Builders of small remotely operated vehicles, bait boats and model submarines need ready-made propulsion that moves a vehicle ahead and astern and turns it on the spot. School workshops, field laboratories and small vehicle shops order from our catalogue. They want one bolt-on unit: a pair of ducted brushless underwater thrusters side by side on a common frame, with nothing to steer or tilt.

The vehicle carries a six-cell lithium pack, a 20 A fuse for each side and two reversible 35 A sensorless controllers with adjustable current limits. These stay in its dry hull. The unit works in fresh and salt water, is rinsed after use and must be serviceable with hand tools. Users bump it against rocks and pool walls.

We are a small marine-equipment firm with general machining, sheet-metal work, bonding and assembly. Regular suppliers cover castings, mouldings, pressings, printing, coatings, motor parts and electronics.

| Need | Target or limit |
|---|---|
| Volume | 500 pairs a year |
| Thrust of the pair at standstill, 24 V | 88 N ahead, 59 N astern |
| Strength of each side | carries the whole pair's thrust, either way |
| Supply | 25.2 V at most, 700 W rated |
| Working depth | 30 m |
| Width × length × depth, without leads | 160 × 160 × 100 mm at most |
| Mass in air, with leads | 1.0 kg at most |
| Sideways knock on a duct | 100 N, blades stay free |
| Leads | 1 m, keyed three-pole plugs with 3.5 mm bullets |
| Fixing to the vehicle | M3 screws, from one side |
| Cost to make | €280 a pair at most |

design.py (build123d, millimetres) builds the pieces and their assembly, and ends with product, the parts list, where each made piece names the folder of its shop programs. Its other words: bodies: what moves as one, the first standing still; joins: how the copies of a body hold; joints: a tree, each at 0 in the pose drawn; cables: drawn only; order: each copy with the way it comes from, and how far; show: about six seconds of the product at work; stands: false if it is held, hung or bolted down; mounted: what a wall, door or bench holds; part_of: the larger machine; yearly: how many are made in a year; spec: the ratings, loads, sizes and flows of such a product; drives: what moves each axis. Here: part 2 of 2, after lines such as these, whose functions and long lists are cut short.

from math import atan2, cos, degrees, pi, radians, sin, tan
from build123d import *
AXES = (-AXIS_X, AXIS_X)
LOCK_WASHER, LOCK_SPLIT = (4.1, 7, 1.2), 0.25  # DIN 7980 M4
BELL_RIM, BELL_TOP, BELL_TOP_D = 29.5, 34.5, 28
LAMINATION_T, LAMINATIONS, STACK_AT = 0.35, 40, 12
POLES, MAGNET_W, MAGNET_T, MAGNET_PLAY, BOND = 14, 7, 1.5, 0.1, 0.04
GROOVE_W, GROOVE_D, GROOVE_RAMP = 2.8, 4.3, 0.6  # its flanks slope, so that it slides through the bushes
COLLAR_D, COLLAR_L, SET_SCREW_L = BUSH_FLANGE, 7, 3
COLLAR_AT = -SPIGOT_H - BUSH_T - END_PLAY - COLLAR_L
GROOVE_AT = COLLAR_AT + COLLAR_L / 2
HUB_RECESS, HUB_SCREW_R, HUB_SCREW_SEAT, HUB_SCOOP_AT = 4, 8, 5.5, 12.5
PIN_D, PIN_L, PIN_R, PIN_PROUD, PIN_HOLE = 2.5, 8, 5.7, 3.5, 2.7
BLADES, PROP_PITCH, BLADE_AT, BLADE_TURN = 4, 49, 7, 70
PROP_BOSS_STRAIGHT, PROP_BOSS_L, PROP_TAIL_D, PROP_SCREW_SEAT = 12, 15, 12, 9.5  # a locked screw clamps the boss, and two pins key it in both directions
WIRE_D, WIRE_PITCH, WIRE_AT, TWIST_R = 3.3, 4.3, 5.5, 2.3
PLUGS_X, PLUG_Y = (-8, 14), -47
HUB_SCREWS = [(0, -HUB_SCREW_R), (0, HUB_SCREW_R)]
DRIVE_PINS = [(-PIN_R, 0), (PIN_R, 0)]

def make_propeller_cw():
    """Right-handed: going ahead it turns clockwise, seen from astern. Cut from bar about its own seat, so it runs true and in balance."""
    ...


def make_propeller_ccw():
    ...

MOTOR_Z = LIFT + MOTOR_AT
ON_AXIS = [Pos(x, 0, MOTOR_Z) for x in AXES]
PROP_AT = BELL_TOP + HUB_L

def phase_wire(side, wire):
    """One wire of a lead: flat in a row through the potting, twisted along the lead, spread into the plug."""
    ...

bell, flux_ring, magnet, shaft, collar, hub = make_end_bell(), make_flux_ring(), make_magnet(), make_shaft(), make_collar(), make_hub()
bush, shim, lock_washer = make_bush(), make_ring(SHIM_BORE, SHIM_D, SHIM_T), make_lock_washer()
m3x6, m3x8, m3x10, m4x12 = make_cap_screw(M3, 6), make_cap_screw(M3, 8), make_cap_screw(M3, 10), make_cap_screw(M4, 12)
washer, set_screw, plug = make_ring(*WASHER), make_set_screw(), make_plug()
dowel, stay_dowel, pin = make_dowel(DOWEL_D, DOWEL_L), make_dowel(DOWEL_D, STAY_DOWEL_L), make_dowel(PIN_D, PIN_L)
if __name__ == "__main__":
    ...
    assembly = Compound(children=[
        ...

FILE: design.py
        *[axis * Pos(0, 0, COLLAR_AT) * collar for axis in ON_AXIS],  # Collar
        *[axis * Pos(GROOVE_D / 2 + SET_SCREW_L, 0, GROOVE_AT) * Rot(0, 90, 0) * set_screw for axis in ON_AXIS],  # Collar set screw
        *[axis * Pos(0, 0, BELL_TOP) * hub for axis in ON_AXIS],  # Hub
        *[axis * Pos(x, y, BELL_TOP + HUB_SCREW_SEAT) * m3x10 for axis in ON_AXIS for x, y in HUB_SCREWS],  # Hub screw
        *[axis * Pos(x, y, PROP_AT + PIN_PROUD - PIN_L) * pin for axis in ON_AXIS for x, y in DRIVE_PINS],  # Drive pin
        ON_AXIS[0] * Pos(0, 0, PROP_AT) * make_propeller_cw(),  # Propeller CW-1
        ON_AXIS[1] * Pos(0, 0, PROP_AT) * make_propeller_ccw(),  # Propeller CCW-1
        *[axis * Pos(0, 0, PROP_AT + PROP_SCREW_SEAT) * lock_washer for axis in ON_AXIS],  # Lock washer
        *[axis * Pos(0, 0, PROP_AT + PROP_SCREW_SEAT + LOCK_WASHER[2]) * m4x12 for axis in ON_AXIS],  # Propeller screw
        *[Pos(x, PLUG_Y, 0) * plug for x in PLUGS_X],  # Motor plug
    ])


# ---------------------------------------------------------------- Product
SIDES = ("left", "right")
PROPELLERS = ("Propeller CW-1", "Propeller CCW-1")
STAYS = ("Left stay-1", "Right stay-1")
ABOVE, BELOW, AHEAD, BEHIND = [0, 0, 1], [0, 0, -1], [0, -1, 0], [0, 1, 0]


def of(side, name, count=1):
    """The copies of a piece that belong to one side."""
    return [f"{name}-{side * count + k + 1}" for k in range(count)]


def both(name, count=1):
    return of(0, name, count) + of(1, name, count)


def one(side, name):
    return of(side, name)[0]


def put(copies, way, travel):
    return {"put": copies, "from": way, "travel": travel}


def rotor_copies(side):
    counts = {"Shaft": 1, "End bell": 1, "Flux ring": 1, "Magnet": POLES, "Thrust shim": 1, "Collar": 1,
              "Collar set screw": 1, "Hub": 1, "Hub screw": 2, "Drive pin": 2, "Lock washer": 1, "Propeller screw": 1}
    return [copy for name, count in counts.items() for copy in of(side, name, count)] + [PROPELLERS[side]]


def drive_joins(side):
    base, bell, ring, bracket = one(side, "Stator base"), one(side, "End bell"), one(side, "Flux ring"), one(side, "Motor bracket")
    sheets, dowels = of(side, "Lamination", LAMINATIONS), of(side, "Stay dowel", 3)
    return [*[[upper, lower, "glue"] for lower, upper in zip(sheets, sheets[1:])], [one(side, "Slot insulation"), sheets[0], "glue"], [sheets[0], base, "glue"],
            [one(side, "Stator coating"), base, "glue"], [one(side, "Winding"), one(side, "Stator coating"), "glue"], [one(side, "Cable potting"), base, "glue"],
            *[[bush, base, "press"] for bush in of(side, "Bush", 2)],
            [one(side, "Shaft"), bell, "press"], [one(side, "Thrust shim"), bell, "glue"], [ring, bell, "glue"], *[[magnet, ring, "glue"] for magnet in of(side, "Magnet", POLES)],
            *[[pin, one(side, "Hub"), "press"] for pin in of(side, "Drive pin", 2)],
            *[[dowel, bracket, "press"] for dowel in (one(side, "Bracket dowel"), *dowels[:2])], [dowels[2], one(side, "Duct"), "press"]]


def locked_screws(side):
    bracket, in_stay = one(side, "Motor bracket"), of(side, "Stay screw", 4)
    threads = [(of(side, "Propeller screw"), one(side, "Hub")), (of(side, "Hub screw", 2), one(side, "End bell")), (of(side, "Collar set screw"), one(side, "Collar")),
               (of(side, "Motor screw", 4), one(side, "Stator base")), (of(side, "Base screw", 3) + of(side, "Tab screw", 2) + in_stay[:2], bracket),
               (of(side, "Duct screw", 2) + in_stay[2:], one(side, "Duct"))]
    return [[screw, tapped, "glue"] for screws, tapped in threads for screw in screws]


def side_groups(side):
    """What is built aside. The core is insulated, wound and joined to its lead off the base; all pins are pressed into loose pieces."""
    name, sheets, bushes, dowels = SIDES[side], of(side, "Lamination", LAMINATIONS), of(side, "Bush", 2), of(side, "Stay dowel", 3)
    groups = {
        "core": [{"put": sheets[:1]}, *[put([sheet], ABOVE, 2) for sheet in sheets[1:]]],  # the die stacks them, stroke by stroke
        "stator": [{"put": [f"@{name} core"]}, {"put": of(side, "Slot insulation"), "in_place": "poured"}, {"put": of(side, "Winding"), "in_place": "wound"}],
        "hub": [{"put": of(side, "Hub")}, put(of(side, "Drive pin", 2), ABOVE, 12)],
        "rotor": [{"put": of(side, "End bell")}, put(of(side, "Shaft"), ABOVE, 50), put(of(side, "Thrust shim"), BELOW, 45), put(of(side, "Flux ring"), BELOW, 45),
                  put(of(side, "Magnet", POLES), BELOW, 40), put([f"@{name} hub"], ABOVE, 10), put(of(side, "Hub screw", 2), ABOVE, 30)],
        "motor": [{"put": of(side, "Stator base")}, put([f"@{name} stator"], ABOVE, 30), {"put": of(side, "Cable potting"), "in_place": "poured"},
                  {"put": of(side, "Stator coating"), "in_place": "poured"}, put(bushes[:1], BELOW, 10), put(bushes[1:], ABOVE, 10),
                  put([f"@{name} rotor"], ABOVE, 45), put(of(side, "Collar"), BELOW, 12), put(of(side, "Collar set screw"), [1, 0, 0], 22)],
        "bracket": [{"put": of(side, "Motor bracket")}, put(of(side, "Bracket dowel"), AHEAD, 12), put(dowels[:2], BEHIND, 12)],
        "duct": [{"put": of(side, "Duct")}, put(dowels[2:], BEHIND, 12), put([STAYS[side]], BEHIND, 20), put(of(side, "Stay screw", 4)[2:3], BEHIND, 12)],
    }
    return [{"group": f"{name} {group}", "steps": steps} for group, steps in groups.items()]


SILVER, BLACK, STAINLESS = "silver anodised aluminium", "black anodised", "stainless steel"
# All aluminium is anodised in its fits and threads too; only shafts, collars, pins, screws and outlet guards are stainless.
A4 = {"material": "stainless steel 316", "finish": STAINLESS}
THRUST_AHEAD, THRUST_ASTERN = 88, 59  # N at 24 V; each side is built to take the whole of it

product = {
    "name": "Twin ducted underwater thruster",
    "yearly": 500,
    "pieces": {
        "Tie plate": {"folder": "tie_plate", "material": "aluminium 5052-H32", "finish": SILVER},
        "Base": {"folder": "base", "material": "aluminium 5052-H32", "finish": "matt aluminium"},
        "Left stay": {"folder": "left_stay", "material": "aluminium 5052-H32", "finish": SILVER},
        "Right stay": {"folder": "right_stay", "material": "aluminium 5052-H32", "finish": SILVER},
        "Duct": {"folder": "duct", "material": "aluminium 6061-T6", "finish": SILVER},
        "Outlet guard": {"folder": "outlet_guard", "material": "stainless steel 316", "finish": STAINLESS},
        "Motor bracket": {"folder": "motor_bracket", "material": "aluminium 6061-T6", "finish": BLACK},
        "Stator base": {"folder": "stator_base", "material": "aluminium 6061-T6", "finish": BLACK},
        "Lamination": {"folder": "lamination", "material": "electrical steel M270-35A", "finish": "steel"},
        "End bell": {"folder": "end_bell", "material": "aluminium 6061-T6", "finish": BLACK},
        "Flux ring": {"folder": "flux_ring", "material": "mild steel S235", "finish": "black paint"},
        "Shaft": {"folder": "shaft", "material": "stainless steel 316", "finish": STAINLESS},
        "Collar": {"folder": "collar", "material": "stainless steel 316", "finish": STAINLESS},
        "Hub": {"folder": "hub", "material": "aluminium 6061-T6", "finish": SILVER},
        "Propeller CW": {"folder": "propeller_cw", "material": "aluminium 6061-T6", "finish": SILVER},
        "Propeller CCW": {"folder": "propeller_ccw", "material": "aluminium 6061-T6", "finish": SILVER},
        "Slot insulation": {"bought": "epoxy resin for coating stator slots, powder, class F", "material": "epoxy", "finish": "green paint", "grams": 1},
        "Winding": {"bought": "enamelled copper wire 3 x 0.45, three-phase motor winding 290 KV, 25.2 V 350 W", "material": "copper", "finish": "copper", "grams": 28},
        "Stator coating": {"bought": "epoxy dipping resin, class F, vacuum degassed", "material": "epoxy", "finish": "clear", "grams": 2.7},
        "Cable potting": {"bought": "epoxy potting resin, black", "material": "epoxy", "finish": "black plastic", "grams": 2.8},
        "Magnet": {"bought": "neodymium arc magnet N42SH 14 x 7 x 1.5, nickel and epoxy coated", "material": "neodymium", "finish": "nickel", "grams": 1.1},
        # The water lubricates and cools the bushes; they are not run dry.
        "Bush": {"bought": "flanged plain bush 5 x 7 x 5, flange 11, bore E10 once pressed in, PEEK bearing grade for running under water", "material": "PEEK", "finish": "dark grey plastic", "grams": 0.25},
        "Thrust shim": {"bought": "shim ring 5 x 10 x 0.5, stainless, DIN 988", "grams": 0.23, **A4},
        "Stay screw": {"bought": "ISO4762 M3x6", **A4},
        "Stay dowel": {"bought": "ISO2338 3x6", **A4},
        "Duct screw": {"bought": "ISO4762 M3x8", **A4},
        "Duct washer": {"bought": "ISO7089 M3", **A4},
        "Base screw": {"bought": "ISO4762 M3x8", **A4},
        "Tab screw": {"bought": "ISO4762 M3x8", **A4},
        "Tab washer": {"bought": "ISO7089 M3", **A4},
        "Motor screw": {"bought": "ISO4762 M3x8", **A4},
        "Hub screw": {"bought": "ISO4762 M3x10", **A4},
        "Propeller screw": {"bought": "ISO4762 M4x12", **A4},
        "Lock washer": {"bought": "spring lock washer M4, DIN 7980, square section, 4.1 x 7 x 1.2", "grams": 0.19, **A4},
        "Collar set screw": {"bought": "ISO4026 M3x3", **A4},
        "Bracket dowel": {"bought": "ISO2338 3x8", **A4},
        "Drive pin": {"bought": "ISO2338 2.5x8", **A4},
        "Motor plug": {"bought": "MT60 keyed three-pole plug, 3.5 bullets, 30 A, 60 A peak", "material": "PA6", "finish": "black plastic", "grams": 4},  # with gilt brass contacts
    },
    "bodies": {"frame": ["Tie plate-1"], "left rotor": rotor_copies(0), "right rotor": rotor_copies(1)},
    "joins": drive_joins(0) + drive_joins(1) + locked_screws(0) + locked_screws(1),
    "joints": [{"name": f"{side} propeller", "type": "hinge", "on": "frame", "moves": f"{side} rotor", "at": [x, 0, MOTOR_Z + STACK_AT], "axis": ABOVE}
               for side, x in zip(SIDES, AXES)],
    # Direct drive, 290 rpm a volt, 0.033 N m an ampere and 0.18 ohm with its lead: rated at 15.5 A in the winding, peak at 30 A.
    "drives": [{"joint": f"{SIDES[side]} propeller", "by": [one(side, "Winding"), of(side, "Magnet", POLES)[0]], "rated": 0.5, "peak": 0.9, "speed": 36000, "brake": False}
               for side in (0, 1)],
    # Supply: the vehicle's protected six-cell pack, 25.2 V at most and 27 A at full thrust, through its main cut-off and a 20 A fuse a side.
    # Left motor: outside reversible 35 A controller 1 - Motor plug-1 - three 1.5 mm2 wires - phases U, V, W of Winding-1, in star.
    # Right motor: outside reversible 35 A controller 2 - Motor plug-2 - three 1.5 mm2 wires - phases U, V, W of Winding-2, in star.
    # Each controller is set to limit its motor's current to 15.5 A (30 A for one second, to start and reverse), and switches a stalled motor off.
    # There is no brake, encoder or sensor: the controllers read the induced voltage, and stop at neutral or when their signal is lost.
    # Pack, cut-off, fuses, controllers and plugs lie in the vehicle's dry hull; the leads enter it through the vehicle's potted fittings.
    # The motors run flooded, to 30 m, with no shaft seal. The rotor draws water in at the bell's vents, past coils and teeth and out at the seam;
    # that cools the stator. The vents and the tube's flood hole let the air out, and take fresh water for rinsing after a dive.
    "cables": [{"d": WIRE_D, "finish": "black rubber", "through": phase_wire(side, wire)} for side in (0, 1) for wire in range(3)],
    "order": [
        *side_groups(0), *side_groups(1),
        {"put": ["Base-1"]}, *[put([f"@{side} bracket"], BEHIND, 15) for side in SIDES], put(both("Base screw", 3), AHEAD, 12),
        {"put": ["Tie plate-1"], "path": [[0, 0, 10], [0, -25, 0]]}, put(both("Tab washer", 2), ABOVE, 5),
        *[put([f"@{side} motor"], ABOVE, 100) for side in SIDES], put(both("Motor screw", 4), BELOW, 40),
        # Each duct is fixed on its own motor's axis by the dowels of its stay. The tie plate lies loose until then, and its tabs are screwed down last, through the ducts.
        *[{"put": [f"@{side} duct"], "path": [[0, 3, 0], [0, 0, 115]]} for side in SIDES], put([screw for side in (0, 1) for screw in of(side, "Stay screw", 4)[:2]], BEHIND, 12),
        put(both("Duct washer"), AHEAD, 5), put(both("Duct screw", 2)[::2], AHEAD, 12), put(both("Tab screw", 2), ABOVE, 95),
        put(list(PROPELLERS), ABOVE, 30), put(both("Lock washer"), ABOVE, 15), put(both("Propeller screw"), ABOVE, 25),
        # The upper screws of each duct also hold its guard.
        put(both("Outlet guard"), ABOVE, 20), put(both("Duct screw", 2)[1::2], AHEAD, 12), put(both("Stay screw", 4)[3::4], BEHIND, 12), put(both("Motor plug"), AHEAD, 20),
    ],
    "show": [{"move": {"left propeller": -1080, "right propeller": 1080}, "seconds": 2.5, "steady": True},
             {"move": {"left propeller": -1800, "right propeller": 360}, "seconds": 2, "steady": True},
             {"move": {"left propeller": -1080, "right propeller": -360}, "seconds": 2, "steady": True}],
    "stands": False,
    "mounted": ["Base-1"],  # the vehicle's M3 screws pass the wings, on spacers that clear heads and leads, into the brackets
    "part_of": "remotely operated underwater vehicle",
    "spec": {"grams": 775, "volts": 25.2, "watts": 700, "size": [144, None, None],
             "loads": [*[{"on": propeller, "newtons": THRUST_AHEAD, "way": BELOW, "at": [x, 0, MOTOR_Z + PROP_AT + BLADE_AT]} for propeller, x in zip(PROPELLERS, AXES)],
                       *[{"on": propeller, "newtons": THRUST_ASTERN, "way": ABOVE, "at": [x, 0, MOTOR_Z + PROP_AT + BLADE_AT]} for propeller, x in zip(PROPELLERS, AXES)]]},
}
